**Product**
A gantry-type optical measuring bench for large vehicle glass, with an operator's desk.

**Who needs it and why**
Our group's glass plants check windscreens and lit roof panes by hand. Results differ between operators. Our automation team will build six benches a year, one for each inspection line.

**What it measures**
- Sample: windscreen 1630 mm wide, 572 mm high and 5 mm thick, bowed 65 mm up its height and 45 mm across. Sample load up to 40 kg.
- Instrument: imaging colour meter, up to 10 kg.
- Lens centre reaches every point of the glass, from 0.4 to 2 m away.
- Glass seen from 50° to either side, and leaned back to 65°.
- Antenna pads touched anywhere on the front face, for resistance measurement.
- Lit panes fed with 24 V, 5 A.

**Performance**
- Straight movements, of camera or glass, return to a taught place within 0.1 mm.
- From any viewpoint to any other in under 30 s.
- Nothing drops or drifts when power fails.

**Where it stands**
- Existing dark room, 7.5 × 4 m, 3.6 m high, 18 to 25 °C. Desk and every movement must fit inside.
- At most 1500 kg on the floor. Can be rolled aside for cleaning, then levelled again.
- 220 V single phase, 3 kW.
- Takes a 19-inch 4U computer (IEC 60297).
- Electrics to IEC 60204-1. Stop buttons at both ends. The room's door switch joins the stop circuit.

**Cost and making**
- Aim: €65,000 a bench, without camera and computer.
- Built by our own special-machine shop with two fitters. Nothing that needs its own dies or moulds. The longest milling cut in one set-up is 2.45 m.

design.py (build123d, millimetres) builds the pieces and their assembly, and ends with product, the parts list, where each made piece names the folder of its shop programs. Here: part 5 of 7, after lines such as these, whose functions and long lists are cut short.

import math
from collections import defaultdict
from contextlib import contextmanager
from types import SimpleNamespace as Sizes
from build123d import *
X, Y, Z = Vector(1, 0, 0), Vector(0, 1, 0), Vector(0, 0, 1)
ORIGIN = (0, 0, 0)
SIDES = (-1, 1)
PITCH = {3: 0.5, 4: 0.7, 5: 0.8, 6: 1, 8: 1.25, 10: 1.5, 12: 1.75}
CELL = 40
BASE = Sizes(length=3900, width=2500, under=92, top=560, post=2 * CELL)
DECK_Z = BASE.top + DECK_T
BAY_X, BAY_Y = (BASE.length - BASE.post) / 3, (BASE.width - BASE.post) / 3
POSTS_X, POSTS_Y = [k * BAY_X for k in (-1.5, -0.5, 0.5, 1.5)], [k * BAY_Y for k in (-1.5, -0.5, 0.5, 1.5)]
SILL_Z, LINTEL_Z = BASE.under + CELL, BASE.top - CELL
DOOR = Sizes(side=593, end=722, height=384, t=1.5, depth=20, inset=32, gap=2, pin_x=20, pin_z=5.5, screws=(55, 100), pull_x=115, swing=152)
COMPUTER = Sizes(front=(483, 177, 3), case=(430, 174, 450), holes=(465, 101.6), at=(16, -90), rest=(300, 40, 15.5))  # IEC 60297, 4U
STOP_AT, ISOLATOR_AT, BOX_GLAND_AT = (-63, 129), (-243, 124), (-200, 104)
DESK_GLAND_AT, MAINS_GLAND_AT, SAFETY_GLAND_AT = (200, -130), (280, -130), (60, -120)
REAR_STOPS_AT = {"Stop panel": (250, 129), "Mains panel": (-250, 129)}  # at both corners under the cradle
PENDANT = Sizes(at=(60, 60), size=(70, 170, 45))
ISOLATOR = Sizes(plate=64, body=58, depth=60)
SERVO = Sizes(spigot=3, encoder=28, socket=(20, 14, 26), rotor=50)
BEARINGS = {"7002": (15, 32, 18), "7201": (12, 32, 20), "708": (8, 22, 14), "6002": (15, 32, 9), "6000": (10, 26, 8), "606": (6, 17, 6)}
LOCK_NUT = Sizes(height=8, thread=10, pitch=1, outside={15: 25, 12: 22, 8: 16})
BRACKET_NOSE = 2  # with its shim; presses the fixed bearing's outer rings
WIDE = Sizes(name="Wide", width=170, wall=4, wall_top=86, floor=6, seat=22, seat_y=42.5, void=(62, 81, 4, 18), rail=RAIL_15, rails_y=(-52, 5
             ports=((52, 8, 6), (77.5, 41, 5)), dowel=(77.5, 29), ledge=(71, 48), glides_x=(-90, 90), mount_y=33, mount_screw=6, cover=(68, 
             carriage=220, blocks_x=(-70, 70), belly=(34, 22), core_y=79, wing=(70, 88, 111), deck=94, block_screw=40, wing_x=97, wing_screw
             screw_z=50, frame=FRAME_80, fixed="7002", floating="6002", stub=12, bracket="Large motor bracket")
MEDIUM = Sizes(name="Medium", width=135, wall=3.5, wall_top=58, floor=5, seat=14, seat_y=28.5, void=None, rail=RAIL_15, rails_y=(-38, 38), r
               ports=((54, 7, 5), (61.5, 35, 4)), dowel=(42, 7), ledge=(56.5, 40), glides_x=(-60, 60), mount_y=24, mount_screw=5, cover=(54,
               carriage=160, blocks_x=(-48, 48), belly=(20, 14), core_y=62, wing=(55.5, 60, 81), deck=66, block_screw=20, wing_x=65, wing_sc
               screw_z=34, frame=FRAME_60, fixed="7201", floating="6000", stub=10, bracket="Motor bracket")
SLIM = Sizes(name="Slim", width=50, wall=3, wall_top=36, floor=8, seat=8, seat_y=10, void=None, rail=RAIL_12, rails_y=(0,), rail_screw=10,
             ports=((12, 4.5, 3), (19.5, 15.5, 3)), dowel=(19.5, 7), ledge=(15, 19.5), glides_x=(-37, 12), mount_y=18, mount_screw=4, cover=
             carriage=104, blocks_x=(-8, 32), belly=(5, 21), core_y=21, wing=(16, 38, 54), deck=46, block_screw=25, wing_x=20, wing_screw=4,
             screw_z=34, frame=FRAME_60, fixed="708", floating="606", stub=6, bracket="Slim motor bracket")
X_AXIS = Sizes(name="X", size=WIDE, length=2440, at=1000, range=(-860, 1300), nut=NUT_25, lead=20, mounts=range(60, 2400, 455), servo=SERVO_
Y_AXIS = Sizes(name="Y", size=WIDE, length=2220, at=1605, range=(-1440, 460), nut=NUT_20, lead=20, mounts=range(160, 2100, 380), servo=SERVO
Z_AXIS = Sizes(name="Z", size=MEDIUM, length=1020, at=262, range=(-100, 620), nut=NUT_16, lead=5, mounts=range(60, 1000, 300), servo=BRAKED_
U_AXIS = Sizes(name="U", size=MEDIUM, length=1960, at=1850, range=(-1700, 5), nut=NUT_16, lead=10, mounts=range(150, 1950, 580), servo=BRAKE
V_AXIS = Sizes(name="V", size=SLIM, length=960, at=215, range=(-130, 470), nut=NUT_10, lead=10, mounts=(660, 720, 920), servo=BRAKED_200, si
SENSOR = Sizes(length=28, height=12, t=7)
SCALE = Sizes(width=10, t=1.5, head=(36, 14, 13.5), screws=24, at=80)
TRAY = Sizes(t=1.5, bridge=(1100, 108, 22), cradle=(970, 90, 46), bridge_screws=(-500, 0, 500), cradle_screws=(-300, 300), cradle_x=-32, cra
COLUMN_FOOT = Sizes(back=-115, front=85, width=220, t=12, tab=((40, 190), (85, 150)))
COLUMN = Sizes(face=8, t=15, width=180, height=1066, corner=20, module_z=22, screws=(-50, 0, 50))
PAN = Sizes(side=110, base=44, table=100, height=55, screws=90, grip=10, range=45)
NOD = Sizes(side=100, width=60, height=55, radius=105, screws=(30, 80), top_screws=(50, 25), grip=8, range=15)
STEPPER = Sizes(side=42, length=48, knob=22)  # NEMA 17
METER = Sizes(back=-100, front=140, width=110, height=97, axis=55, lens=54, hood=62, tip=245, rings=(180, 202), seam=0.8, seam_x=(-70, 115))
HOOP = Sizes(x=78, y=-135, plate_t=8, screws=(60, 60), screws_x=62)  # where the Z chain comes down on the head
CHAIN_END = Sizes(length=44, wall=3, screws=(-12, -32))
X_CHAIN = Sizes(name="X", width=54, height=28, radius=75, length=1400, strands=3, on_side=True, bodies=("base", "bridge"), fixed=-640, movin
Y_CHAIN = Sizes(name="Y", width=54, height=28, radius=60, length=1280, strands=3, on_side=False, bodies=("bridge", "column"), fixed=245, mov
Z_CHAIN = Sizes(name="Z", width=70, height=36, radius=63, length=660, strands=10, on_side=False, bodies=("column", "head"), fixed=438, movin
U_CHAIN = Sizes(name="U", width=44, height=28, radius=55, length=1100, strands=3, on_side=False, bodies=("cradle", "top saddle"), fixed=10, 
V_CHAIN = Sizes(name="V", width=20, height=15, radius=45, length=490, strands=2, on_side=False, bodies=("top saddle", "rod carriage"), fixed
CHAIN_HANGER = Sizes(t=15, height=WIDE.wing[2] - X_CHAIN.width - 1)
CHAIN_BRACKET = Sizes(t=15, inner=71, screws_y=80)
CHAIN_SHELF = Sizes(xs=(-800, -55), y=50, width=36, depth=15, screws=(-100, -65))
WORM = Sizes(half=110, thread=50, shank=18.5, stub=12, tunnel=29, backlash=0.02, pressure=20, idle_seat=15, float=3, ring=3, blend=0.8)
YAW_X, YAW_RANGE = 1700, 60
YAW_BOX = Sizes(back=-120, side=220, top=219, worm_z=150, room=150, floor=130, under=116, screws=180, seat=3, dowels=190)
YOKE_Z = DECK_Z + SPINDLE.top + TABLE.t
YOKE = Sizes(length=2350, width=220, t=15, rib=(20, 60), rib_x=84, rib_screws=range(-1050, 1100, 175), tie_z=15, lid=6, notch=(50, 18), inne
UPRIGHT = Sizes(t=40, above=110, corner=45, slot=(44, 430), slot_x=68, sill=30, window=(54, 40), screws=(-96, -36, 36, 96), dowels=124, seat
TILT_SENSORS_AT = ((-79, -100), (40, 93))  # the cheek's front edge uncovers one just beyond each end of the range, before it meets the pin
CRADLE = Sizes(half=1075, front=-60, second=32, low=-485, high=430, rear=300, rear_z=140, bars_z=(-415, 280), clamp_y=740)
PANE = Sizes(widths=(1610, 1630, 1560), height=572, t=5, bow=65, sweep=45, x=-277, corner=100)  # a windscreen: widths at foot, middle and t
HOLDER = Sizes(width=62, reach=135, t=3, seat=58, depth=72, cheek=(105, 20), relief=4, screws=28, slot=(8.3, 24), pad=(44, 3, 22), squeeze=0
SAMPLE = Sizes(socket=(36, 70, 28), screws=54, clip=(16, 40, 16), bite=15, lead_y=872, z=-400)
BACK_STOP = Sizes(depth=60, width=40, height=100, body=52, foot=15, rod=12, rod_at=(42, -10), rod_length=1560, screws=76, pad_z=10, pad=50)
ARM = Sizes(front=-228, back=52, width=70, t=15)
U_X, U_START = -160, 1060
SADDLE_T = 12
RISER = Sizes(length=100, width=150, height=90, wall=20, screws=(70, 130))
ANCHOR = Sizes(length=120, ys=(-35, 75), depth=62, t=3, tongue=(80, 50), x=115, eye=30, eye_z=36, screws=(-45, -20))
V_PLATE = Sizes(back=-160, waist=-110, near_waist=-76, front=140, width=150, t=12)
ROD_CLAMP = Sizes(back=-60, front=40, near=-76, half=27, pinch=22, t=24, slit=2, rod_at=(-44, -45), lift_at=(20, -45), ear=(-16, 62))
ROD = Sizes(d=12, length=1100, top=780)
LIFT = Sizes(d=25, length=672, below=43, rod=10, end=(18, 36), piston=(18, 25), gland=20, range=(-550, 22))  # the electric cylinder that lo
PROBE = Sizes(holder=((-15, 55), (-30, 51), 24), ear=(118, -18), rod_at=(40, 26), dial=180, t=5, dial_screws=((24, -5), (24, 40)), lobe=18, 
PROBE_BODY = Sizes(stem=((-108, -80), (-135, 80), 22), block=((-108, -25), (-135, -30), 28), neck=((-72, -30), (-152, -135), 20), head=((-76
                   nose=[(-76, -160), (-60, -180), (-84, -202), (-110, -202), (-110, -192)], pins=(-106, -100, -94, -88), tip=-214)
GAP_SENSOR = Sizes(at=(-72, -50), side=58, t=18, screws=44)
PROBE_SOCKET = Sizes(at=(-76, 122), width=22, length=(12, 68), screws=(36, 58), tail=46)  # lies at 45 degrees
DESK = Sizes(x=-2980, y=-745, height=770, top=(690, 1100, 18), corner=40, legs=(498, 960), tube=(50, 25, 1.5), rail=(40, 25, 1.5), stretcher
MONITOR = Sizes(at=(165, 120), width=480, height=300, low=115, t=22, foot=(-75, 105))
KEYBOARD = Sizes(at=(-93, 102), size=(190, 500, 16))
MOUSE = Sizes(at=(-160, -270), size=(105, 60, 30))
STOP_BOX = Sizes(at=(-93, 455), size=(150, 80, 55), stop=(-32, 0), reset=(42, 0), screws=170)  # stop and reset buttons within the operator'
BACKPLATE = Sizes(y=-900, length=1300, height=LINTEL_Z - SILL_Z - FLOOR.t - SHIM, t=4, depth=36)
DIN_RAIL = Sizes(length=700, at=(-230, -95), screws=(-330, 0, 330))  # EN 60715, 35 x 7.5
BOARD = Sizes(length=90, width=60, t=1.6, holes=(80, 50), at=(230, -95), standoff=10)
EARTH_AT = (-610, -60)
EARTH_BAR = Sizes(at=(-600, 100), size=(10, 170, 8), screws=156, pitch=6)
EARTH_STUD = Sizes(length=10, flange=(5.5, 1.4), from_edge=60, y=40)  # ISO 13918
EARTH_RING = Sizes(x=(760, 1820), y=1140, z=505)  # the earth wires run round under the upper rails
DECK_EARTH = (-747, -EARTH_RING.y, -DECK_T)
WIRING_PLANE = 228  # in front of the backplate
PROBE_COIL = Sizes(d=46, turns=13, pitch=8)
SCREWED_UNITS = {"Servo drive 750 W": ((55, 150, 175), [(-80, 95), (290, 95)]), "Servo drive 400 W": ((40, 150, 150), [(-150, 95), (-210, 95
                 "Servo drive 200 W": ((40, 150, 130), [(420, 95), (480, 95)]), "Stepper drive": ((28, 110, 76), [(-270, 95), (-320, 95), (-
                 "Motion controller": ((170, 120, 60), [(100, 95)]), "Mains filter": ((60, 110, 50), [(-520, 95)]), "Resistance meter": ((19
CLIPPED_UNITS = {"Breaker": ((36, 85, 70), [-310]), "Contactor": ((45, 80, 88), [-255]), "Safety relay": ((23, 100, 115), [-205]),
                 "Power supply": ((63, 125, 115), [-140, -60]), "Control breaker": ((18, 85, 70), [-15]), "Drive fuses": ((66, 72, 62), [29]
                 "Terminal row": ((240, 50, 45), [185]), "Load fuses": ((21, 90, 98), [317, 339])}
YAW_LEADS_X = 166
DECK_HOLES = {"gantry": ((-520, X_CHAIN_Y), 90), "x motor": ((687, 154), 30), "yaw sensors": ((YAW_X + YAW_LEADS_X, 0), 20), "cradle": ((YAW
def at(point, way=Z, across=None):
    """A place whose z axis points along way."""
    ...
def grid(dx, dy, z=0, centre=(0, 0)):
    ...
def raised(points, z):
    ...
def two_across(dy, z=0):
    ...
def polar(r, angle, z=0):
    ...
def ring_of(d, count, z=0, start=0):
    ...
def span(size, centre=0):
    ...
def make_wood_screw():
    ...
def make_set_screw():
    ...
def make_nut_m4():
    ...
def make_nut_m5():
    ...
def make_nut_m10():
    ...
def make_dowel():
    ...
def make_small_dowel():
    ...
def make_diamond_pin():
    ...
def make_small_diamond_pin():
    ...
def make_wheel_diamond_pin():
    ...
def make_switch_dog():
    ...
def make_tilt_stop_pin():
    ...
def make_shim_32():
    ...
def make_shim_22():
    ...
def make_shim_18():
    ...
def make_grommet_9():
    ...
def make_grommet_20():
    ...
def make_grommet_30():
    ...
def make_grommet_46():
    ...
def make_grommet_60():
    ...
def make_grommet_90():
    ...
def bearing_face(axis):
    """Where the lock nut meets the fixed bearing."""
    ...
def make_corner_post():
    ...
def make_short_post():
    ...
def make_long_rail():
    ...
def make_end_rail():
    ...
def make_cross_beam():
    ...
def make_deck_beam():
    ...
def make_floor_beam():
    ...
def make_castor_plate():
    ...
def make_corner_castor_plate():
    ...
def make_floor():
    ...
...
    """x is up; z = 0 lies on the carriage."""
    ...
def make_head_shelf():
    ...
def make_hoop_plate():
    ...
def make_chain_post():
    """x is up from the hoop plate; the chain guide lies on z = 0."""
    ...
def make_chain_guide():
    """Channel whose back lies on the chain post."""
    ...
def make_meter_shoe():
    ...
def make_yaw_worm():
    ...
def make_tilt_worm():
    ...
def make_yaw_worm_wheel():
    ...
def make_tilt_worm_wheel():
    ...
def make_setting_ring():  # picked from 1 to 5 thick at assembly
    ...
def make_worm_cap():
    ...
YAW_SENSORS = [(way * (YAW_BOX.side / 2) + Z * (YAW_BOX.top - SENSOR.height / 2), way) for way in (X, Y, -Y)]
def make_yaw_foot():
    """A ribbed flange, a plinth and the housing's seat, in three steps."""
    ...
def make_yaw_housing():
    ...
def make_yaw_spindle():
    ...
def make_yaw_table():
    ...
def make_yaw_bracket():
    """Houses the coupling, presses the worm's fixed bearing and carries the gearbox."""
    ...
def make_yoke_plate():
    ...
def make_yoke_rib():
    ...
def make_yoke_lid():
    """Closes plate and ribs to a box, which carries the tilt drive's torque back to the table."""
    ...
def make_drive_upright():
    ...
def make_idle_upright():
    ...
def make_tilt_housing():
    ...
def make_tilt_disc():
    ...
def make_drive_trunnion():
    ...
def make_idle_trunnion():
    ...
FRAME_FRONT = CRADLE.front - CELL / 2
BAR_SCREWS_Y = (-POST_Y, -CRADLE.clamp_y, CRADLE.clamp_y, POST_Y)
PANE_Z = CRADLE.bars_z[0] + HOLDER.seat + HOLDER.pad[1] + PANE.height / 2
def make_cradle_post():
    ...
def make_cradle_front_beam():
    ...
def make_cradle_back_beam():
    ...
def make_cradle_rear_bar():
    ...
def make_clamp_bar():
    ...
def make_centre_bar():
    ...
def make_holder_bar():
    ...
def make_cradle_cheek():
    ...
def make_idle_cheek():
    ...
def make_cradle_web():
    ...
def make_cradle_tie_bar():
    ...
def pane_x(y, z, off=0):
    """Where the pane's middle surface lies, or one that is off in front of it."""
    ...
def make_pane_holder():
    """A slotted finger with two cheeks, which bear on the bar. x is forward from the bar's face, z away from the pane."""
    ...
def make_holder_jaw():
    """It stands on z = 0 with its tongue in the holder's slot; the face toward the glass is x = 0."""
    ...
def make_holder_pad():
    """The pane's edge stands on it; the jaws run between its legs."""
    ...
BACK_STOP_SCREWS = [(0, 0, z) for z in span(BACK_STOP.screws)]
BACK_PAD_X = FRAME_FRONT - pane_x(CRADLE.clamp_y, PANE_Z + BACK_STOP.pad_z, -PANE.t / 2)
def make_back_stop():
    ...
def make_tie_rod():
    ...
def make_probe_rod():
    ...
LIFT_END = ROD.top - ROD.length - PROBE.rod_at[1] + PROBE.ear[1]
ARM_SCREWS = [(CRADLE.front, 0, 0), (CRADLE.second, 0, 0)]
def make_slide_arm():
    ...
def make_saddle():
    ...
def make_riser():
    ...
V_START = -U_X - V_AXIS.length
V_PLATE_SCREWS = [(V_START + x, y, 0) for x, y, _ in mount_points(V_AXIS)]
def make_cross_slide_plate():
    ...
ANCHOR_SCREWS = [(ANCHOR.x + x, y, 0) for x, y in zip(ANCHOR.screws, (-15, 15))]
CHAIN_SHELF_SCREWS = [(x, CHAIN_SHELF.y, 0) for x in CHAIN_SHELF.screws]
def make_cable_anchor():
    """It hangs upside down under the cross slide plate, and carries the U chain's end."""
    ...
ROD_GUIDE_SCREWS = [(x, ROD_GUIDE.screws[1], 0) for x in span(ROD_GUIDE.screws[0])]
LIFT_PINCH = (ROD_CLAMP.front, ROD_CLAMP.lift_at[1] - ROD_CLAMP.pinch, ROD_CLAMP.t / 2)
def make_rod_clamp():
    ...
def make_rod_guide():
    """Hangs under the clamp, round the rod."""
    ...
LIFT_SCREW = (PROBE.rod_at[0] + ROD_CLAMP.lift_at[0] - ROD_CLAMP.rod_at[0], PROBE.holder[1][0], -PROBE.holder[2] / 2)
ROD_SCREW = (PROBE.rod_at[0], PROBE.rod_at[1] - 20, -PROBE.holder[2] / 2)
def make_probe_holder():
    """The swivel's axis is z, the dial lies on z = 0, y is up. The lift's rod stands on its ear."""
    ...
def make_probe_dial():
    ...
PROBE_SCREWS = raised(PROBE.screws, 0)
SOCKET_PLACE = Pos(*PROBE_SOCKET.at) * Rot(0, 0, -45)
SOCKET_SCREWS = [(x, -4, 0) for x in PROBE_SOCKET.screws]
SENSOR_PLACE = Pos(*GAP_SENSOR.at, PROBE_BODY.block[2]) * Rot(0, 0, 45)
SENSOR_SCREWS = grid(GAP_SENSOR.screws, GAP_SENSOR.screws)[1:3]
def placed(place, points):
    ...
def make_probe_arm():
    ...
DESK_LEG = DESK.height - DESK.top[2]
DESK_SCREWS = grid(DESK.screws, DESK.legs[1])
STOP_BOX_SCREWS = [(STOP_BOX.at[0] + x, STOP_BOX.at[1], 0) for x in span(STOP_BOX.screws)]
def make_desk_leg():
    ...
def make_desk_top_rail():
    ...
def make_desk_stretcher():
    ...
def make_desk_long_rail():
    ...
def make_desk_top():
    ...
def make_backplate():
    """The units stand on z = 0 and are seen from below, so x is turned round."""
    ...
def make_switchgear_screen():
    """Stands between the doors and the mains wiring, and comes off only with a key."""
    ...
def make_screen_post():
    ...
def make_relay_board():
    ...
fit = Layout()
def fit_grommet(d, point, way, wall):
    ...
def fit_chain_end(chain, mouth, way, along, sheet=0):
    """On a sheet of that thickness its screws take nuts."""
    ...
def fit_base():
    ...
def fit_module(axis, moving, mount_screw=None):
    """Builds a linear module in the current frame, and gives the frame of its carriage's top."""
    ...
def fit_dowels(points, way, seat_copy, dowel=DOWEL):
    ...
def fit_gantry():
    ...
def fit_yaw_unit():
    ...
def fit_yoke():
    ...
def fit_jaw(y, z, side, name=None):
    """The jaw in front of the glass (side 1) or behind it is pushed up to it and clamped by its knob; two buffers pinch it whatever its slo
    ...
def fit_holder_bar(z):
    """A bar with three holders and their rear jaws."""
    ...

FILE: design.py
def fit_pane():
    """With the cradle tilted 15 degrees and the upper front jaws off, the pane is stood on the lower pads and laid against the rear jaws, where its weight keeps it."""
    pane = fit.put("Pane", Pos(PANE.x, 0, PANE_Z), -X, 200)
    for k, y in enumerate(HOLDER.y, 1):
        fit_jaw(y, CRADLE.bars_z[0], 1)
        fit_jaw(y, CRADLE.bars_z[1], 1, f"jaw {k}")
    for side in SIDES:
        edge, inside = (Vector(pane_x(y, PANE_Z), side * y, PANE_Z) for y in (PANE.widths[1] / 2 + 1, PANE.widths[1] / 2 - SAMPLE.bite))
        out = (edge - inside).normalized()
        with fit.inside(at(edge, out, out.cross(Z)), name=f"sample clip {side}"):
            fit.join(fit.put("Sample clip", travel=20), pane, "clamp")


def fit_holders():
    b = BACK_STOP
    for side in SIDES:
        with fit.inside(at((FRAME_FRONT, side * CRADLE.clamp_y, PANE_Z), Z, -X)):
            fit.slot_nuts(BACK_STOP_SCREWS, X, Z)
            fit.put("Back stop", way=X)
            fit.screws("Cap", 6, 25, BACK_STOP_SCREWS, X, b.foot)
            fit.put("Nut M10", at((b.depth, 0, b.pad_z), X), X, 15)
            fit.unit({"Pad spindle": None, "Back pad": None}, at((BACK_PAD_X, 0, b.pad_z), X), X, 35)
    rod = Vector(FRAME_FRONT - b.rod_at[0], 0, PANE_Z + b.rod_at[1])
    fit.put("Tie rod", at(rod - Y * (b.rod_length / 2), Y), Y, b.rod_length)
    fit.screws("Cap", 5, 12, [rod + Y * side * CRADLE.clamp_y for side in SIDES], -Z, b.rod / 2 + 12)
    with fit.inside(at((CRADLE.front + CELL / 2, CELL / 2, SAMPLE.z), X, Y), name="sample socket"):
        fit.slot_nuts(two_across(SAMPLE.screws), Z, Y)
        fit.put("Sample socket", travel=150)
        fit.screws("Button", 6, 12, two_across(SAMPLE.screws), Z, 3)
    for z in CRADLE.bars_z:
        points = [(FRAME_FRONT, y, z) for y in BAR_SCREWS_Y]
        fit.slot_nuts(points, -X, Z)
        with fit.group("lower holders" if z < 0 else "upper holders", -X, 300):
            fit_holder_bar(z)
        fit.screws("Cap", 6, 50, points, -X, CELL)


def fit_top_slides():
    under = CRADLE.high - CELL
    for x in U_AXIS.mounts:
        with fit.inside(Pos(0, U_START - x, under)):
            fit.slot_nuts(ARM_SCREWS, -Z, Y)
            fit.put("Slide arm", way=-X, travel=300)
            fit.screws("Sunk", 6, 25, ARM_SCREWS, -Z, ARM.t)
    points = [(CRADLE.front, middle + y, CRADLE.high) for middle in CRADLE_TRAYS_Y for y in TRAY.cradle_screws]
    fit.slot_nuts(points, Z, Y)
    for piece, y in zip(("Cradle tray", "Cradle inlet tray"), CRADLE_TRAYS_Y):
        fit.put(piece, Pos(U_CHAIN_X, y, CRADLE.high))
    fit.screws("Button", 6, 12, points, Z, TRAY.t)
    fit_chain_end(U_CHAIN, (U_CHAIN_X, U_CHAIN.fixed, CRADLE.high + TRAY.t), Z, -Y, TRAY.t)
    with fit.inside(at((U_X, U_START, under), Z, -Y)):
        fit_module(U_AXIS, "top saddle", 16)
    with fit.inside(Pos(U_X, U_START - U_AXIS.at, under + MEDIUM.wing[2]), "top saddle", "top saddle"):
        fit_dowels(crossways(wing_dowels(MEDIUM)), Z, "Medium carriage-2")
        with fit.group("riser"):
            fit.put("Saddle")
            fit.put("Riser", Pos(0, 0, SADDLE_T))
            fit.screws("Sunk", 6, 25, grid(*RISER.screws), -Z)
        fit.screws("Cap", MEDIUM.wing_screw, 20, crossways(wing_points(MEDIUM)), Z, SADDLE_T)
        with fit.inside(Pos(0, 0, SADDLE_T + RISER.height)):
            with fit.group("cross slide"):
                with fit.inside(Pos(V_START, 0, V_PLATE.t)):
                    top = fit_module(V_AXIS, "rod carriage")
                    fit.frames["rod carriage"] = fit.frame * top
                fit.put("Cross slide plate", way=-Z)
                fit.screws("Sunk", SLIM.mount_screw, 20, V_PLATE_SCREWS, -Z)
                anchor = fit.put("Cable anchor", Rot(180, 0, 0), -Z)
                fit.screws("Button", 5, 12, ANCHOR_SCREWS, -Z, ANCHOR.t)
                fit_grommet(ANCHOR.eye, (U_CHAIN_X - U_X, ANCHOR.ys[1], -ANCHOR.eye_z), Y, anchor)
                fit_chain_end(U_CHAIN, (U_CHAIN_X - U_X, U_CHAIN.moving, -ANCHOR.t), -Z, -Y)
                fit.put("Chain shelf", at((sum(CHAIN_SHELF.xs) / 2, CHAIN_SHELF.y, 0), -Z, Y), -Z)
                fit.screws("Button", 4, 10, CHAIN_SHELF_SCREWS, -Z, TRAY.t)
                fit_chain_end(V_CHAIN, (V_CHAIN.fixed, CHAIN_SHELF.y, 0), Z, -X, TRAY.t)
            fit.screws("Sunk", 6, 25, grid(*RISER.screws, V_PLATE.t), Z)


def fit_probe():
    c, t = ROD_CLAMP, PROBE.holder[2]
    with fit.group("rod clamp", Z, 100):
        clamp = fit.put("Rod clamp")
        with fit.inside(Pos(*c.rod_at)):
            fit.put("Rod guide", way=-Z)
            fit.screws("Cap", 4, 20, ROD_GUIDE_SCREWS, Z, c.t - 12)
    fit.screws("Cap", SLIM.wing_screw, 20, wing_points(SLIM, c.t - 12), Z)
    fit_chain_end(V_CHAIN, (V_CHAIN.moving, CHAIN_SHELF.y, c.t), Z, -X)
    tube, rod = fit.unit({"Lift cylinder": None, "Lift rod": "probe rod"}, Pos(*c.lift_at), Z, 2 * c.t - LIFT_END)
    fit.join(clamp, tube, "clamp")
    fit.screws("Cap", 5, 30, [LIFT_PINCH], X)
    fit.joint("probe height", "slide", "probe rod", (*c.rod_at, 0), Z, range=list(LIFT.range))
    fit.drive("probe height", [tube, rod])
    fit.stops += [{"joint": "probe height", "at": end, "between": [rod, tube]} for end in LIFT.range]
    with fit.inside(Pos(*c.rod_at, ROD.top - ROD.length), "probe rod"):
        fit.put("Probe rod", travel=ROD.length - ROD.top + 2 * c.t)
        with fit.inside(at((-PROBE.rod_at[0], -t / 2, -PROBE.rod_at[1]), -Y, X)):
            fit.put("Probe holder", way=-Y)
            fit.screws("Cap", 6, 30, [ROD_SCREW], -Y, clear=40)
            fit.screws("Cap", 6, 25, [LIFT_SCREW], -Y)
            fit.put("Probe dial")
            fit.screws("Sunk", 4, 12, raised(PROBE.dial_screws, PROBE.t), Z)
            fit.joint("probe swivel", "hinge", "probe", ORIGIN, Z, holds_by=["Swivel knob-1", "Probe arm-1"])
            with fit.inside(Pos(0, 0, PROBE.t), "probe"), fit.group("probe", Z, 60):
                fit_probe_head()
            fit.put("Swivel knob", Pos(0, 0, 2 * PROBE.t))


def fit_probe_head():
    s = PROBE_SOCKET
    fit.put("Probe arm")
    with fit.inside(Pos(0, 0, PROBE.t), name="probe"):
        fit.put("Contact probe")
        with fit.inside(SENSOR_PLACE, name="gap sensor"):
            fit.put("Gap sensor")
            fit.screws("Cap", 3, 20, SENSOR_SCREWS, Z, GAP_SENSOR.t - 4)
        with fit.inside(SOCKET_PLACE, name="probe socket"):
            fit.put("Probe socket")
            fit.put("Probe plug", at((s.length[0], 0, s.width / 2), -X, -Y), -X, 15)
    fit.screws("Sunk", 4, 12, PROBE_SCREWS + placed(SOCKET_PLACE, SOCKET_SCREWS), -Z)


def fit_desk():
    (xs, ys), (height, width, wall) = (span(size) for size in DESK.legs), DESK.rail
    legs = {}
    for y in ys:
        if legs:
            rails = [fit.put("Desk long rail", at((x, 0, DESK_LEG - width / 2), Y, X), Y) for x in xs]
        legs[xs[0], y] = fit.put("Desk leg", Pos(xs[0], y, (DESK_LEG + DESK.foot) / 2))
        ends = [fit.put(piece, at((0, y, z), X, Z), X) for piece, z in (("Desk top rail", DESK_LEG - height / 2), ("Desk stretcher", DESK.stretcher_z))]
        legs[xs[1], y] = fit.put("Desk leg", Pos(xs[1], y, (DESK_LEG + DESK.foot) / 2), X)
        fit.joins += [[rail, legs[x, y], "weld"] for rail in ends for x in xs]  # MIG
    fit.joins += [[rail, legs[x, y], "weld"] for rail, x in zip(rails, xs) for y in ys]
    for place, leg in legs.items():
        fit.join(fit.put("Desk foot", Pos(*place), -Z, 20), leg, "press")
    top = fit.put("Desk top", Pos(0, 0, DESK_LEG))
    fit.step([fit.copy("Wood screw", at(p, -Z)) for p in raised(DESK_SCREWS, DESK_LEG - wall - 1.75)], -Z, 60)
    monitor, _ = fit.unit({"Monitor": None, "Monitor screen": None}, Pos(*MONITOR.at, DESK.height))
    for thing in (monitor, fit.put("Keyboard", Pos(*KEYBOARD.at, DESK.height)), fit.put("Mouse", Pos(*MOUSE.at, DESK.height))):
        fit.join(thing, top, "rests")
    with fit.inside(at((*STOP_BOX.at, DESK.height + STOP_BOX.size[2]), -Z, X), name="stop box"), fit.group("stop box", -Z, 100):
        fit.put("Stop box", way=-Z)
        for front, back, place in (("Stop button", "Stop contacts", STOP_BOX.stop), ("Reset button", "Reset contacts", STOP_BOX.reset)):
            fit.put(front, Pos(*place), -Z, 20)
            fit.put(back, Pos(*place), Z, 20)
    fit.step([fit.copy("Wood screw", Pos(p)) for p in raised(STOP_BOX_SCREWS, DESK.height + DOOR.t + 1.75)], Z, 30)


def fit_machine():
    fit_base()
    with fit.inside(Pos(0, 0, DECK_Z)):
        fit_gantry()
    with fit.inside(Pos(YAW_X, 0, DECK_Z)):
        fit_yaw_unit()
    with fit.inside(Pos(YAW_X, 0, YOKE_Z), "yoke"):
        fit_yoke()
    with fit.inside(fit.frames["rod carriage"], "rod carriage"):
        fit_probe()
    with fit.inside(Pos(DESK.x, DESK.y)):
        fit_desk()
    with fit.inside(fit.frames["cradle"], "cradle"):
        fit_pane()


# ---------------------------------------------------------------- cables

def on(body, frame, *points, shift=ORIGIN):
    """Corners of a cable's way, on a body, in one of the named frames."""
    place = fit.frames[frame] if frame else Location()
    return [(body, (place * Pos(Vector(p))).position + Vector(shift)) for p in points]


def cable(d, corners, finish="dark grey rubber"):
    """Rounds every corner to four diameters, or to what its legs allow; bends that lie close run into each other."""
    legs = [b - a for (_, a), (_, b) in zip(corners, corners[1:])]
    cuts = [0, *(min(4 * d, 0.48 * a.length, 0.48 * b.length) for a, b in zip(legs, legs[1:])), 0]
    through = []
    for k, leg in enumerate(legs):
        (first, a), (second, b), way = *corners[k:k + 2], leg.normalized()
        a, b = a + way * cuts[k], b - way * cuts[k + 1]
        close = first == second and 0 < k < len(legs) - 1 and (b - a).length < 8 * d
        through += [[body, [round(v, 1) for v in p], [round(v, 3) for v in way]] for body, p in ([(first, (a + b) / 2)] if close else [(first, a), (second, b)])]
    return {"d": d, "finish": finish, "through": through}


def plug(piece, k=0, upper=True, across=0):
    """From a plug or terminal on the backplate out to the wiring plane."""
    if piece in SCREWED_UNITS:
        (_, height, depth), places = SCREWED_UNITS[piece]
        x, y = places[k][0], places[k][1] + (height / 4 if upper else -height / 4)
    elif piece in CLIPPED_UNITS:
        (_, _, depth), places = CLIPPED_UNITS[piece]
        x, y = DIN_RAIL.at[0] + places[k], DIN_RAIL.at[1] + (14 if upper else -14)
    else:
        x, y, depth = *BOARD.at, BOARD.standoff + BOARD.t
    return on("base", "backplate", (x + across, y, depth), (x + across, y, WIRING_PLANE))


def to_deck(start, hole, shift=ORIGIN):
    """Over the backplate and up to a hole in the deck."""
    (x, y, _), (u, v) = start[-1][1], DECK_HOLES[hole][0]
    over, low = BASE.top - CELL / 2, LINTEL_Z - 60
    return start + on("base", None, (x, y, over), (x, -700, over), (x, -700, low), (u + shift[0], v + shift[1], low))


def socket(joint, body, lead=40):
    return on(body, f"{joint} socket", (0, SERVO.socket[1] / 2 + lead, -SERVO.socket[2] / 2), (0, SERVO.socket[1] / 2, -SERVO.socket[2] / 2))


def sensor_centres(axis):
    return [Vector(p) + Y * (axis.side * SENSOR.t / 2) for p in sensor_points(axis)]


def last_sensor(axis, body):
    end = sensor_centres(axis)[-1] + X * (SENSOR.length / 2)
    return on(body, f"{axis.name} module", end + X * 30 + Y * (axis.side * 30), end + X * 30, end)


def scale_lead(axis, body):
    """In through the slot under the cover to the read head."""
    x, z, gap = axis.at + WIDE.carriage / 2 + 18, WIDE.belly[1] - SCALE.head[2] / 2, WIDE.wall_top + 5
    return on(body, f"{axis.name} module", (x, axis.side * 110, gap), (x, axis.side * 30, gap), (x, axis.side * 30, z), (x, 0, z), (axis.at + SCALE.at + SCALE.head[0] / 2, 0, z))


def chain_way(chain, w=0, h=0, back=CHAIN_END.length):
    """Through a chain from its fixed end: w off its middle along the pins, h toward the inside of the bend."""
    fixed, moving = (Plane(fit.frames[f"{chain.name} chain on {body}"]) for body in chain.bodies)
    along, gap = fixed.x_dir, moving.origin - fixed.origin
    across = gap - along * gap.dot(along)
    r, inward = across.length / 2, across.normalized()
    aside = along.cross(inward) * w
    centre = fixed.origin + along * ((chain.length - math.pi * r + gap.dot(along)) / 2) + across / 2 + aside
    bend = [centre + along * u + inward * v for u, v, _ in ring_of(2 * (r - h) / math.cos(math.pi / 12), 12, 0, -75)[:6]]
    carrier = chain.bodies[chain is Z_CHAIN]
    return [(chain.bodies[0], fixed.origin - along * back + aside + inward * h), *((carrier, p) for p in bend), (chain.bodies[1], moving.origin - along * back + aside - inward * h)]


def chain_links(chain):
    """Strands side by side round the chain's rectangular section."""
    d = chain.width // chain.strands
    across, through = ([(k - (n - 1) / 2) * d for k in range(n)] for n in (chain.strands, chain.height // d if chain is Z_CHAIN else 1))
    return [cable(d, chain_way(chain, w, h, back=0), "grey plastic") for w in across for h in through if abs(w) == across[-1] or abs(h) == through[-1]]


def head_lead(joint, body):
    end = SCALE.at + SCALE.head[0] / 2
    return on(body, f"{joint} head", (end + 26, 0, -9), (end, 0, -9))


def gantry_cables():
    (x, y), tray, inlet = DECK_HOLES["gantry"][0], TRAY.hole_x, TRAY.hole_y
    lying, run, foot = X_CHAIN.width / 2, Y_CHAIN_AT[2] + Y_CHAIN.height / 2, COLUMN_FOOT.t + Y_CHAIN.height / 2

    def from_cabinet(start, w, h):
        return to_deck(start, "gantry", (w, -h, 0)), w, h

    def to_bridge(start, w, h):
        return (start + on("base", None, (x + w, y - h, DECK_Z + lying + w)) + chain_way(X_CHAIN, w, h)
                + on("bridge", "bridge", (tray + w, inlet + h, w - CHAIN_HANGER.height - lying), (tray + w, inlet + h, run + h)))

    def to_column(start, w, h, stop):
        return to_bridge(start, w, h) + chain_way(Y_CHAIN, w, h) + on("column", "column", (tray + w, stop, foot - h))

    def to_head(start, w, h):
        low, lane = SHELF_Z - 20, HOOP.y + w
        return (to_column(start, w, h, lane) + on("column", "column", (COLUMN.face + CHAIN_BRACKET.t + Z_CHAIN.height / 2 + h, lane, foot - h)) + chain_way(Z_CHAIN, w, h)
                + on("head", "head", (HOOP.x - h, lane, low), (HOOP.x - h, 80 + w, low), (200, 80 + w, low)))

    def to_meter(start, w, h, side):
        return to_head(start, w, h) + on("head", "pan", (-160, 86 + side, 60), (-230, 40 + side, 110)) + on("meter", "meter", (-190, side, 40), (METER.back, side, 40))

    pan, nod, motor_x = -PAN.side / 2 - STEPPER.length, -NOD.side / 2 - 34, DECK_HOLES["x motor"][0][0]
    network = on("base", "Control panel", *[(COMPUTER.at[0] + 100, -60, z) for z in (450, 1400)]) + on("base", None, (x + 8, -690, LINTEL_Z - 60), (x + 8, y - 5, LINTEL_Z - 60))
    return [cable(8, to_deck(plug("Servo drive 750 W"), "x motor") + socket("X", "base", 52)),
            cable(4, to_deck(plug("Motion controller", across=-6), "x motor", (0, -10, 0)) + on("base", None, (motor_x, 144, DECK_Z + 40), (620, 96, DECK_Z + 80)) + last_sensor(X_AXIS, "base")[1:]),
            cable(4, to_bridge(*from_cabinet(plug("Servo drive 750 W", across=7), -18, -5))[:-1] + on("bridge", "bridge", (tray - 18, inlet - 5, -20)) + scale_lead(X_AXIS, "bridge")[1:]),
            cable(8, to_bridge(*from_cabinet(plug("Servo drive 400 W"), 18, 0)) + on("bridge", "bridge", (tray + 38, 200, 24), (tray + 38, 1120, 24), (tray + 38, 1200, 8), (-134, 1200, 8)) + socket("Y", "bridge", 61)),
            cable(4, to_bridge(*from_cabinet(plug("Motion controller", across=-2), -18, 5)) + on("bridge", "bridge", (tray - 36, 195, 24), (tray - 36, 1011, 24), (tray - 36, 1011, 95)) + last_sensor(Y_AXIS, "bridge")[1:]),
            cable(4, to_column(*from_cabinet(plug("Servo drive 400 W", across=7), -14, 5), 65) + on("column", "column", (tray - 14, 65, -20), (tray - 14, 128, -20)) + scale_lead(Y_AXIS, "column")[1:]),
            cable(8, to_column(*from_cabinet(plug("Servo drive 400 W", 1), -8, 0), 78) + on("column", "column", (42, 78, foot)) + socket("Z", "column", 52)),
            cable(4, to_column(*from_cabinet(plug("Motion controller", across=2), -14, -5), 88) + on("column", "column", (60, 88, foot + 5)) + last_sensor(Z_AXIS, "column")),
            cable(6, to_head(*from_cabinet(plug("Stepper drive"), 1, -5)) + on("head", "pan", (-172, 74, 22), (-150, 34, 22), (pan, 34, 22))),
            cable(6, to_head(*from_cabinet(plug("Stepper drive", 1), 1, 5)) + on("head", "pan", (-166, 80, 110), (-166, 20, 110)) + on("pan table", "pan", (-135, 36, 69), (nod, 36, 69))),
            cable(5, to_meter(*from_cabinet(plug("Load fuses", upper=False, across=6), 8, -5), -8)),
            cable(6, to_meter(network, 8, 5, 8))]


def cradle_cables():
    window, tray_x, top = YOKE.t + UPRIGHT.sill + 16, U_CHAIN_X, CRADLE.high + 18
    eye = SADDLE_T + RISER.height - ANCHOR.eye_z

    def to_yoke(start, u, v):
        return to_deck(start, "cradle", (u, v, 0)) + on("yoke", None, (YAW_X + u, v, YOKE_Z + window + v))

    def to_trunnion(start, u, v):
        return to_yoke(start, u, v) + on("yoke", "cradle", (0, 1235, window - YOKE.axis), (0, 1235, 0), shift=(u, v, v))

    def to_tray(start, u, v, x=tray_x):
        return to_trunnion(start, u, v) + on("cradle", "cradle", (0, 990, 0), (90, 990, 0), (90, 990, top), (x, 990, top), shift=(u, v, v))

    def to_saddle(start, u, v):
        return to_tray(start, u, v) + chain_way(U_CHAIN, -u, v) + on("top saddle", "top saddle", (tray_x - U_X, 56, eye), (tray_x - U_X, 110, eye), shift=(u, 0, -v))

    def to_carriage(start, u, v, w):
        return to_saddle(start, u, v) + on("top saddle", "top saddle", (135, 110, shelf + 20), (-130, 90, shelf + 20), (-260, CHAIN_SHELF.y, shelf), shift=(0, w, 0)) + chain_way(V_CHAIN, w)

    (lift_x, lift_y), tail, level = ROD_CLAMP.lift_at, PROBE_SOCKET.tail, PROBE_SOCKET.width / 2
    tilt_sensors = [Vector(*p, -SENSOR.t / 2) for p in TILT_SENSORS_AT]
    half, beside, shelf = X * (SENSOR.length / 2), tray_x + 38, SADDLE_T + RISER.height + V_CHAIN.height / 2
    coil = [Vector(-149, -94, -5) + Vector(polar(PROBE_COIL.d / math.sqrt(2), 225 - 90 * k, -PROBE_COIL.pitch * k / 4)) for k in range(4 * PROBE_COIL.turns)]  # pays out as the rod is lowered
    return [cable(8, to_deck(plug("Servo drive 750 W", 1), "yaw motor") + on("base", None, (*DECK_HOLES["yaw motor"][0], DECK_Z + YAW_BOX.worm_z)) + on("base", "yaw socket", (0, 0, -70), ORIGIN)),
            cable(4, to_deck(plug("Servo drive 750 W", 1, across=7), "cradle", (12, 20, 0)) + on("base", None, (YAW_X + 12, 20, DECK_Z + 30), (YAW_X + 47, 44, DECK_Z + 70)) + head_lead("yaw", "base")),
            cable(4, to_yoke(plug("Servo drive 400 W", 2, across=7), 0, -12) + on("yoke", "near upright", (0, -598, -160), (0, -598, 64), (0, -104, 64), (0, -92, 64)) + head_lead("tilt", "yoke")[1:]),
            *[cable(3, to_deck(plug("Motion controller", across=6), "yaw sensors", (-3, 4 * way.Y, 0))
                    + on("base", None, (YAW_LEADS_X - 3, 4 * way.Y, 90), *([(YAW_LEADS_X - 3, 114 * way.Y, 90)] if way.Y else []), (*tuple(point + way * 4)[:2], 90), point + way * 4 - Z * (SENSOR.height / 2), shift=(YAW_X, 0, DECK_Z)))
              for point, way in YAW_SENSORS],
            cable(8, to_yoke(plug("Servo drive 400 W", 2), 14, -8) + on("yoke", "near upright", (14, -600, -7), (14, -540, -7), (122, -540, -7), (122, -500, 22), (122, 0, 22), (149, 80, 22), (149, 230, 22))
                  + on("yoke", "tilt socket", (0, 0, -SERVO.socket[2] - 60), (0, 0, -SERVO.socket[2]))),
            cable(4, to_yoke(plug("Motion controller", upper=False, across=6), -14, -8) + on("yoke", "near upright", (-14, -600, -6), (-14, -180, -5), (-35, -100, -4), tilt_sensors[0] + half)),
            cable(3, on("yoke", "near upright", tilt_sensors[0] + Y * (SENSOR.height / 2), (-85, 20, -4), (-40, 94, -4), tilt_sensors[1] - half)),
            cable(7, to_tray(plug("Servo drive 200 W"), -5, 3, beside) + on("cradle", "cradle", (beside - 5, -1086, top + 3), (beside - 5, -1086, 508)) + socket("U", "cradle", 45)),
            cable(4, to_tray(plug("Motion controller", upper=False, across=2), -8, -2, beside) + on("cradle", "cradle", (beside - 8, -960, top - 2), (beside - 8, -960, 495), (-261, -960, 495)) + last_sensor(U_AXIS, "cradle")),
            cable(7, to_saddle(plug("Servo drive 200 W", 1), 4, 4) + on("top saddle", "top saddle", (376, 114, 148)) + socket("V", "top saddle")[1:]),
            cable(4, to_saddle(plug("Motion controller", upper=False, across=-2), 8, -1) + on("top saddle", "top saddle", (-54, 107, 144)) + last_sensor(V_AXIS, "top saddle")[1:]),
            cable(6, to_trunnion(plug("Relay board", across=38), -3, -5) + on("cradle", "cradle", (-3, 990, -5), (-3, 990, SAMPLE.z), (-3, 200, SAMPLE.z)) + on("cradle", "sample socket", (62, 0, 22), (SAMPLE.socket[0] / 2, 0, 22))),
            *[cable(4, on("cradle", "sample socket", (side * SAMPLE.socket[0] / 2, 0, 14))
                    + on("cradle", "cradle", *[(CRADLE.front + CELL / 2 + 14, side * y, z) for y, z in ((CRADLE.clamp_y, SAMPLE.z), (CRADLE.clamp_y, PANE_Z), (SAMPLE.lead_y, PANE_Z))])
                    + on("cradle", f"sample clip {side}", (0, 0, SAMPLE.clip[1] + 4), (0, 0, SAMPLE.clip[1] - SAMPLE.bite)))
              for side in SIDES],
            cable(4, to_carriage(plug("Stepper drive", 2) + plug("Motion controller", across=-6)[1:], -3, -9, 4) + on("rod carriage", "rod carriage", (66, CHAIN_SHELF.y, 34), (66, lift_y, 34), (66, lift_y, -20), (lift_x + LIFT.d / 2, lift_y, -20))),
            cable(6, to_carriage(plug("Resistance meter", across=6)[:1] + on("base", "backplate", (446, -72, WIRING_PLANE + 20)), 3, -5, -2)
                  + on("rod carriage", "rod carriage", (10, CHAIN_SHELF.y, 34), (-16, -114, 50), (-70, -114, -3), *coil, coil[-1] + Vector(-PROBE_COIL.d, 0, -20))
                  + on("probe", "probe socket", (-70, -tail - 10, level), (-30, -tail - 40, level), (0, -tail - 24, level), (0, -tail, level))),
            cable(5, on("probe", "gap sensor", (GAP_SENSOR.side / 2, 18, GAP_SENSOR.t / 2)) + on("probe", "probe", (-62, 30, 30)) + on("probe", "probe socket", (44, -PROBE_SOCKET.width / 2, level)), "light grey rubber"),
            cable(4, on("probe", "probe", (PROBE_BODY.stem[0][1], 70, level)) + on("probe", "probe socket", (28, -PROBE_SOCKET.width / 2, level)))]


def earth_way(k, out):
    x, y = EARTH_BAR.at[0], EARTH_BAR.at[1] + (k - 10) * EARTH_BAR.pitch
    return on("base", "backplate", (x, y, EARTH_BAR.size[2]), (x, y, out))


def earth_wires():
    """One from each door and panel and from the deck to the earth bar."""
    r, starts, wires = EARTH_RING, [], []
    for body, frame in fit.earthed:
        tag = on(body, frame, (-13, 0, EARTH_STUD.flange[1] + 1))
        x, y, z = tag[0][1]
        rise = math.copysign(POSTS_Y[3] - CELL / 2, y) if abs(y) > POSTS_Y[3] else y  # a side door's wire rises in front of the screen
        x, y = (x, math.copysign(r.y, y)) if abs(y) > POSTS_Y[3] else (math.copysign(r.x[1], x), y)
        crossing = x if abs(x) > POSTS_X[2] else math.copysign(r.x[0], x)
        starts.append((tag, [(x, rise, z), (x, rise, r.z), (x, y, r.z)] + ([(crossing, y, r.z), (crossing, -r.y, r.z)] if y > -r.y else [])))
    x, y, _ = DECK_EARTH
    starts.append((on("base", None, (x - 13, y, BASE.top - 1)), [(x - 13, y, r.z)]))
    for k, (tag, way) in enumerate(starts):
        corners = on("base", None, *dict.fromkeys(way), (EARTH_BAR.at[0], -r.y, r.z))
        wires.append(cable(3, tag + corners + earth_way(k, BACKPLATE.y + r.y)[::-1], "green rubber"))
    return wires

def cabinet_cables():
    def from_panel(panel, place, depth, *way):
        return on("base", panel, (*place, depth), (*place, depth + 70)) + on("base", None, *way)

    def jumper(d, a, b):  # laid in the duct; drawn from plug to plug
        return cable(d, a + b[::-1])

    front = BACKPLATE.y - WIRING_PLANE
    drives = [(piece, k) for piece, (_, places) in SCREWED_UNITS.items() if "drive" in piece for k in range(len(places))]
    terminals = iter(range(-114, 120, 10))

    def terminal():
        return plug("Terminal row", across=next(terminals))

    monitor = Vector(DESK.x + MONITOR.at[0], DESK.y + MONITOR.at[1], DESK.height + 40)
    hub = MONITOR.at[0] + MONITOR.foot[0]  # in the monitor's foot
    usb_leads = ([(KEYBOARD.at[0] + KEYBOARD.size[0] / 2, KEYBOARD.at[1]), (hub, KEYBOARD.at[1])], [(MOUSE.at[0] + MOUSE.size[0] / 2, MOUSE.at[1]), (hub / 2, MOUSE.at[1]), (hub / 2, 50), (hub, 50)])
    return [cable(11, from_panel("Mains panel", MAINS_GLAND_AT, -200)[:1] + on("base", "Mains panel", (*MAINS_GLAND_AT, 34), (*MAINS_GLAND_AT, 200))
                  + on("base", None, (1750, 100, 196), (-1300, 100, 196), (-1300, -1050, 450)) + on("base", "Control panel", (*ISOLATOR_AT, ISOLATOR.depth)), "black rubber"),
            jumper(8, from_panel("Control panel", (ISOLATOR_AT[0] - 16, ISOLATOR_AT[1]), ISOLATOR.depth, (-1500, front, 450), (-750, front, 450)), plug("Breaker")),
            jumper(7, plug("Breaker", upper=False), plug("Mains filter", upper=False)),
            jumper(7, plug("Mains filter"), plug("Contactor")),
            jumper(7, plug("Contactor", upper=False), plug("Drive fuses")),
            jumper(7, plug("Mains filter", across=6), plug("Control breaker")),
            jumper(4, on("base", "backplate", *[(EARTH_AT[0] - 13, EARTH_AT[1], z) for z in (1, WIRING_PLANE)]), terminal()),
            jumper(4, earth_way(-1, WIRING_PLANE), terminal()),
            jumper(6, plug("Control breaker", upper=False), plug("Power supply")),
            jumper(6, plug("Drive fuses", upper=False, across=28), plug("Power supply", 1)),
            *[jumper(6, plug("Power supply", k, upper=False), plug("Load fuses", k)) for k in range(2)],
            jumper(5, plug("Load fuses", upper=False, across=-6), terminal()),
            *[jumper(7, plug(piece, k, upper=False), plug("Drive fuses", upper=False, across=8 * n - 28)) for n, (piece, k) in enumerate(drives) if "Servo" in piece],
            *[jumper(4, plug(piece, k, upper=False, across=7), terminal()) for piece, k in drives if "Servo" in piece],  # earth, and 24 V for logic and brake
            *[jumper(5, plug("Stepper drive", k, upper=False), plug("Load fuses", 1, upper=False, across=-4 * k)) for k in range(3)],
            *[jumper(4, plug(piece, k, across=-7), plug("Motion controller", upper=False, across=-6)) for piece, k in drives],
            *[jumper(4, plug(piece, upper=False), terminal()) for piece in ("Safety relay", "Motion controller", "Resistance meter")],
            jumper(5, plug("Relay board", across=-38), plug("Load fuses", 1, upper=False, across=6)),
            jumper(4, on("base", "backplate", *[(BOARD.at[0] - 38, BOARD.at[1] - 9, z) for z in (BOARD.standoff + BOARD.t, WIRING_PLANE)]), plug("Motion controller", upper=False)),
            jumper(4, plug("Resistance meter", across=-5), plug("Motion controller", upper=False, across=8)),
            jumper(4, plug("Safety relay", across=-7), plug("Contactor", across=-14)),
            jumper(5, from_panel("Control panel", STOP_AT, 47, (-1500, front, 470), (-720, front, 470)), plug("Safety relay")),
            *[jumper(5, from_panel(piece, place, 47, (1750, front, 490), (400, front, 490)), plug("Safety relay", across=3)) for piece, place in REAR_STOPS_AT.items()],
            jumper(7, on("base", "Stop panel", (PENDANT.at[0], PENDANT.at[1] - PENDANT.size[1] / 2, -22), (PENDANT.at[0], -70, -22), (PENDANT.at[0], -70, -90), (*SAFETY_GLAND_AT, -90), (*SAFETY_GLAND_AT, 150))
                   + on("base", None, (1700, front, 170), (700, front, 170)), plug("Safety relay", upper=False, across=7)),  # 3 m of coiled lead
            jumper(6, on("base", "Mains panel", (*SAFETY_GLAND_AT, -200), (*SAFETY_GLAND_AT, 120)) + on("base", None, (1830, front, 160), (700, front, 160)), plug("Safety relay", upper=False, across=-7)),
            jumper(6, on("base", "stop box", (STOP_BOX.size[0] / 2, -25, 40), (453, -25, 40))
                   + on("base", None, (-2620, -265, 10), (-2620, BAY_Y + BOX_GLAND_AT[0], 10), (-2070, BAY_Y + BOX_GLAND_AT[0], 10))
                   + on("base", "Desk panel", (*BOX_GLAND_AT, -120), (*BOX_GLAND_AT, 114))
                   + on("base", None, (-1750, 500, 490), (-1750, front, 490), (-700, front, 490)), plug("Safety relay", across=7)),
            jumper(7, from_panel("Control panel", (COMPUTER.at[0] - 150, COMPUTER.at[1]), 450, (-1000, front, 300)), plug("Control breaker", upper=False, across=-4)),
            jumper(5, from_panel("Control panel", (COMPUTER.at[0] - 100, COMPUTER.at[1]), 450, (-1000, front - 15, 320)), plug("Motion controller", upper=False, across=-8)),
            cable(9, from_panel("Control panel", (COMPUTER.at[0] + 170, -130), 450, (-1430, BAY_Y + DESK_GLAND_AT[0], 196)) + on("base", "Desk panel", (*DESK_GLAND_AT, -90))
                  + on("base", None, (-2040, 300, 250), (-2600, monitor.Y + 300, 620), (-2600, monitor.Y, monitor.Z), monitor + X * 24)),
            *[cable(3, on("base", None, *raised(way, 2), shift=(DESK.x, DESK.y, DESK.height)), "black rubber") for way in usb_leads]]


def wiring():
    links = []
    for axis, body in ((X_AXIS, "base"), (Y_AXIS, "bridge"), (Z_AXIS, "column"), (U_AXIS, "cradle"), (V_AXIS, "top saddle")):
        centres, half = sensor_centres(axis), X * (SENSOR.length / 2)
        links += [cable(3, on(body, f"{axis.name} module", a + half, b - half)) for a, b in zip(centres, centres[1:])]
    return cabinet_cables() + gantry_cables() + cradle_cables() + links + earth_wires() + [strand for chain in (X_CHAIN, Y_CHAIN, Z_CHAIN, U_CHAIN, V_CHAIN) for strand in chain_links(chain)]


# ---------------------------------------------------------------- product

A61, A63, A52 = "aluminium 6061-T6", "aluminium 6063-T6", "aluminium 5052-H32"
S235, DC01, DX51, C45 = "mild steel S235", "steel DC01", "galvanised steel DX51D", "steel C45"
SHAFTING, SS304, BRONZE, RUBBER = "hardened shaft steel", "stainless steel 304", "phosphor bronze", "rubber EPDM"
CABINET, DESK_PAINT = "#777879 paint", "#b0b3b8 paint"
FRAME, MODULE = "#8e9199 anodised", "#a4a7ae anodised"
GREY, CRADLE_GREY, DARK, BLACK = "#808286 anodised", "#68696a anodised", "#3c3d40 anodised", "#1e1f22 anodised"


def female(m, points, way, depth, pitch=None):
    return [{"male": False, "d": m, "pitch": pitch or PITCH[m], "from": list(p), "to": list(Vector(p) - way * depth)} for p in points]


def male(m, z0, z1, pitch=None):
    return [{"male": True, "d": m, "pitch": pitch or PITCH[m], "from": [0, 0, z0], "to": [0, 0, z1]}]


def screw_threads(axis):
    face = bearing_face(axis)
    return male(axis.nut.d, 3, axis.length - 3, axis.lead) + male(BEARINGS[axis.size.fixed][0], face - 1, face + LOCK_NUT.thread, LOCK_NUT.pitch)


def nut_threads(axis):
    return female(axis.nut.d, [(0, 0, -axis.nut.flange[2])], -Z, axis.nut.length, axis.lead)


WORM_THREADS = male(BEARINGS["7002"][0], WORM.half - BRACKET_NOSE - 1, WORM.half - BRACKET_NOSE + LOCK_NUT.thread, LOCK_NUT.pitch)


def made(folder, material, finish, **more):
    return {"folder": folder, "material": material, "finish": finish, **more}


def bought(name, finish=None, grams=None, threads=None, **more):
    return {key: value for key, value in {"bought": name, "finish": finish, "grams": grams, "threads": threads, **more}.items() if value}


def energy_chain(chain, grams):
    """The mass is an end link's."""
    return bought(f"energy chain {chain.width} x {chain.height}, radius {chain.radius}, {chain.length} long, {'for running on its side, ' * chain.on_side}two end links with strain relief", "grey plastic", grams)


def copies(piece, shape):
    return [place * shape for place in fit.places[piece]]


if __name__ == "__main__":
    fit_machine()
    assembly = Compound(children=[
        *copies("Corner post", make_corner_post()),  # Corner post
        *copies("Short post", make_short_post()),  # Short post
        *copies("Long rail", make_long_rail()),  # Long rail
        *copies("End rail", make_end_rail()),  # End rail
        *copies("Cross beam", make_cross_beam()),  # Cross beam
        *copies("Deck beam", make_deck_beam()),  # Deck beam
        *copies("Floor beam", make_floor_beam()),  # Floor beam
        *copies("Castor plate", make_castor_plate()),  # Castor plate
        *copies("Corner castor plate", make_corner_castor_plate()),  # Corner castor plate
        *copies("Floor", make_floor()),  # Floor
        *copies("Yaw bay floor", make_yaw_bay_floor()),  # Yaw bay floor
        *copies("Computer rest", make_computer_rest()),  # Computer rest
        *copies("Side door", make_side_door()),  # Side door
        *copies("End door", make_end_door()),  # End door
        *copies("Plain panel", make_plain_panel()),  # Plain panel
        *copies("Stop panel", make_stop_panel()),  # Stop panel
        *copies("Mains panel", make_mains_panel()),  # Mains panel
        *copies("Desk panel", make_desk_panel()),  # Desk panel
        *copies("Control panel", make_control_panel()),  # Control panel
        *copies("Deck", make_deck()),  # Deck
        *copies("Rail stop", make_rail_stop()),  # Rail stop
        *copies("X module body", make_x_module_body()),  # X module body
        *copies("X module cover", make_x_module_cover()),  # X module cover
        *copies("Y module body", make_y_module_body()),  # Y module body
        *copies("Y module cover", make_y_module_cover()),  # Y module cover
        *copies("Z module body", make_z_module_body()),  # Z module body
        *copies("Z module cover", make_z_module_cover()),  # Z module cover
        *copies("U module body", make_u_module_body()),  # U module body
        *copies("U module cover", make_u_module_cover()),  # U module cover
        *copies("V module body", make_v_module_body()),  # V module body
        *copies("V module cover", make_v_module_cover()),  # V module cover
        *copies("Wide idle block", make_wide_idle_block()),  # Wide idle block
        *copies("Wide drive block", make_wide_drive_block()),  # Wide drive block
        *copies("Medium idle block", make_medium_idle_block()),  # Medium idle block
        *copies("Medium drive block", make_medium_drive_block()),  # Medium drive block
        *copies("Slim idle block", make_slim_idle_block()),  # Slim idle block
        *copies("Slim drive block", make_slim_drive_block()),  # Slim drive block
        *copies("Slim stop", make_slim_stop()),  # Slim stop
        *copies("X carriage", make_x_carriage()),  # X carriage
        *copies("Y carriage", make_y_carriage()),  # Y carriage
        *copies("Medium carriage", make_medium_carriage()),  # Medium carriage
        *copies("Slim carriage", make_slim_carriage()),  # Slim carriage
        *copies("Large motor bracket", make_large_motor_bracket()),  # Large motor bracket
        *copies("Motor bracket", make_motor_bracket()),  # Motor bracket
        *copies("Slim motor bracket", make_slim_motor_bracket()),  # Slim motor bracket
        *copies("Tilt motor bracket", make_tilt_motor_bracket()),  # Tilt motor bracket
        *copies("Switch lug", make_switch_lug()),  # Switch lug
        *copies("Bridge foot", make_bridge_foot()),  # Bridge foot
        *copies("Foot shim", make_foot_shim()),  # Foot shim
        *copies("Bridge plate", make_bridge_plate()),  # Bridge plate
        *copies("Bridge tray", make_bridge_tray()),  # Bridge tray
        *copies("Bridge inlet tray", make_bridge_inlet_tray()),  # Bridge inlet tray
        *copies("Cradle tray", make_cradle_tray()),  # Cradle tray
        *copies("Cradle inlet tray", make_cradle_inlet_tray()),  # Cradle inlet tray
        *copies("Column foot", make_column_foot()),  # Column foot
        *copies("Column plate", make_column_plate()),  # Column plate
        *copies("Column rib", make_column_rib()),  # Column rib
        *copies("Head plate", make_head_plate()),  # Head plate
        *copies("Head shelf", make_head_shelf()),  # Head shelf
        *copies("Hoop plate", make_hoop_plate()),  # Hoop plate
        *copies("Chain hanger", make_chain_hanger()),  # Chain hanger
        *copies("Chain bracket", make_chain_bracket()),  # Chain bracket
        *copies("Chain post", make_chain_post()),  # Chain post
        *copies("Chain guide", make_chain_guide()),  # Chain guide
        *copies("Meter shoe", make_meter_shoe()),  # Meter shoe
        *copies("Yaw worm", make_yaw_worm()),  # Yaw worm
        *copies("Tilt worm", make_tilt_worm()),  # Tilt worm
        *copies("Yaw worm wheel", make_yaw_worm_wheel()),  # Yaw worm wheel
        *copies("Tilt worm wheel", make_tilt_worm_wheel()),  # Tilt worm wheel
        *copies("Worm cap", make_worm_cap()),  # Worm cap
        *copies("Yaw foot", make_yaw_foot()),  # Yaw foot
        *copies("Yaw housing", make_yaw_housing()),  # Yaw housing
        *copies("Yaw bracket", make_yaw_bracket()),  # Yaw bracket
        *copies("Yaw spindle", make_yaw_spindle()),  # Yaw spindle
        *copies("Yaw table", make_yaw_table()),  # Yaw table
        *copies("Yoke plate", make_yoke_plate()),  # Yoke plate
        *copies("Yoke rib", make_yoke_rib()),  # Yoke rib
        *copies("Yoke lid", make_yoke_lid()),  # Yoke lid
        *copies("Drive upright", make_drive_upright()),  # Drive upright
        *copies("Idle upright", make_idle_upright()),  # Idle upright
        *copies("Tilt housing", make_tilt_housing()),  # Tilt housing
        *copies("Tilt disc", make_tilt_disc()),  # Tilt disc
        *copies("Drive trunnion", make_drive_trunnion()),  # Drive trunnion
        *copies("Idle trunnion", make_idle_trunnion()),  # Idle trunnion
        *copies("Cradle post", make_cradle_post()),  # Cradle post
        *copies("Cradle front beam", make_cradle_front_beam()),  # Cradle front beam
        *copies("Cradle back beam", make_cradle_back_beam()),  # Cradle back beam
        *copies("Cradle rear bar", make_cradle_rear_bar()),  # Cradle rear bar
        *copies("Cradle tie bar", make_cradle_tie_bar()),  # Cradle tie bar
        *copies("Clamp bar", make_clamp_bar()),  # Clamp bar
        *copies("Centre bar", make_centre_bar()),  # Centre bar
        *copies("Holder bar", make_holder_bar()),  # Holder bar
        *copies("Cradle cheek", make_cradle_cheek()),  # Cradle cheek
        *copies("Idle cheek", make_idle_cheek()),  # Idle cheek
        *copies("Cradle web", make_cradle_web()),  # Cradle web
        *copies("Pane holder", make_pane_holder()),  # Pane holder
        *copies("Holder jaw", make_holder_jaw()),  # Holder jaw
        *copies("Holder pad", make_holder_pad()),  # Holder pad
        *copies("Back stop", make_back_stop()),  # Back stop
        *copies("Tie rod", make_tie_rod()),  # Tie rod
        *copies("Probe rod", make_probe_rod()),  # Probe rod
        *copies("Slide arm", make_slide_arm()),  # Slide arm
        *copies("Saddle", make_saddle()),  # Saddle
        *copies("Riser", make_riser()),  # Riser
        *copies("Cross slide plate", make_cross_slide_plate()),  # Cross slide plate
        *copies("Cable anchor", make_cable_anchor()),  # Cable anchor
        *copies("Chain shelf", make_chain_shelf()),  # Chain shelf
        *copies("Rod clamp", make_rod_clamp()),  # Rod clamp
        *copies("Rod guide", make_rod_guide()),  # Rod guide
        *copies("Probe holder", make_probe_holder()),  # Probe holder
        *copies("Probe dial", make_probe_dial()),  # Probe dial
        *copies("Probe arm", make_probe_arm()),  # Probe arm
        *copies("Desk leg", make_desk_leg()),  # Desk leg
        *copies("Desk top rail", make_desk_top_rail()),  # Desk top rail
        *copies("Desk stretcher", make_desk_stretcher()),  # Desk stretcher
        *copies("Desk long rail", make_desk_long_rail()),  # Desk long rail
        *copies("Desk top", make_desk_top()),  # Desk top
        *copies("Backplate", make_backplate()),  # Backplate
        *copies("Switchgear screen", make_switchgear_screen()),  # Switchgear screen
        *copies("Screen post", make_screen_post()),  # Screen post
        *copies("Relay board", make_relay_board()),  # Relay board
        *copies("Wood screw", make_wood_screw()),  # Wood screw
        *copies("Set screw", make_set_screw()),  # Set screw
        *copies("Nut M4", make_nut_m4()),  # Nut M4
        *copies("Nut M5", make_nut_m5()),  # Nut M5
        *copies("Nut M10", make_nut_m10()),  # Nut M10
        *copies("Dowel", make_dowel()),  # Dowel
        *copies("Small dowel", make_small_dowel()),  # Small dowel
        *copies("Diamond pin", make_diamond_pin()),  # Diamond pin
        *copies("Small diamond pin", make_small_diamond_pin()),  # Small diamond pin
        *copies("Wheel diamond pin", make_wheel_diamond_pin()),  # Wheel diamond pin
        *copies("Switch dog", make_switch_dog()),  # Switch dog
        *copies("Tilt stop pin", make_tilt_stop_pin()),  # Tilt stop pin
        *copies("Shim 32", make_shim_32()),  # Shim 32
        *copies("Shim 22", make_shim_22()),  # Shim 22
        *copies("Shim 18", make_shim_18()),  # Shim 18
        *copies("Setting ring", make_setting_ring()),  # Setting ring
        *copies("Grommet 9", make_grommet_9()),  # Grommet 9
        *copies("Grommet 20", make_grommet_20()),  # Grommet 20
        *copies("Grommet 30", make_grommet_30()),  # Grommet 30
        *copies("Grommet 46", make_grommet_46()),  # Grommet 46
        *copies("Grommet 60", make_grommet_60()),  # Grommet 60
        *copies("Grommet 90", make_grommet_90()),  # Grommet 90
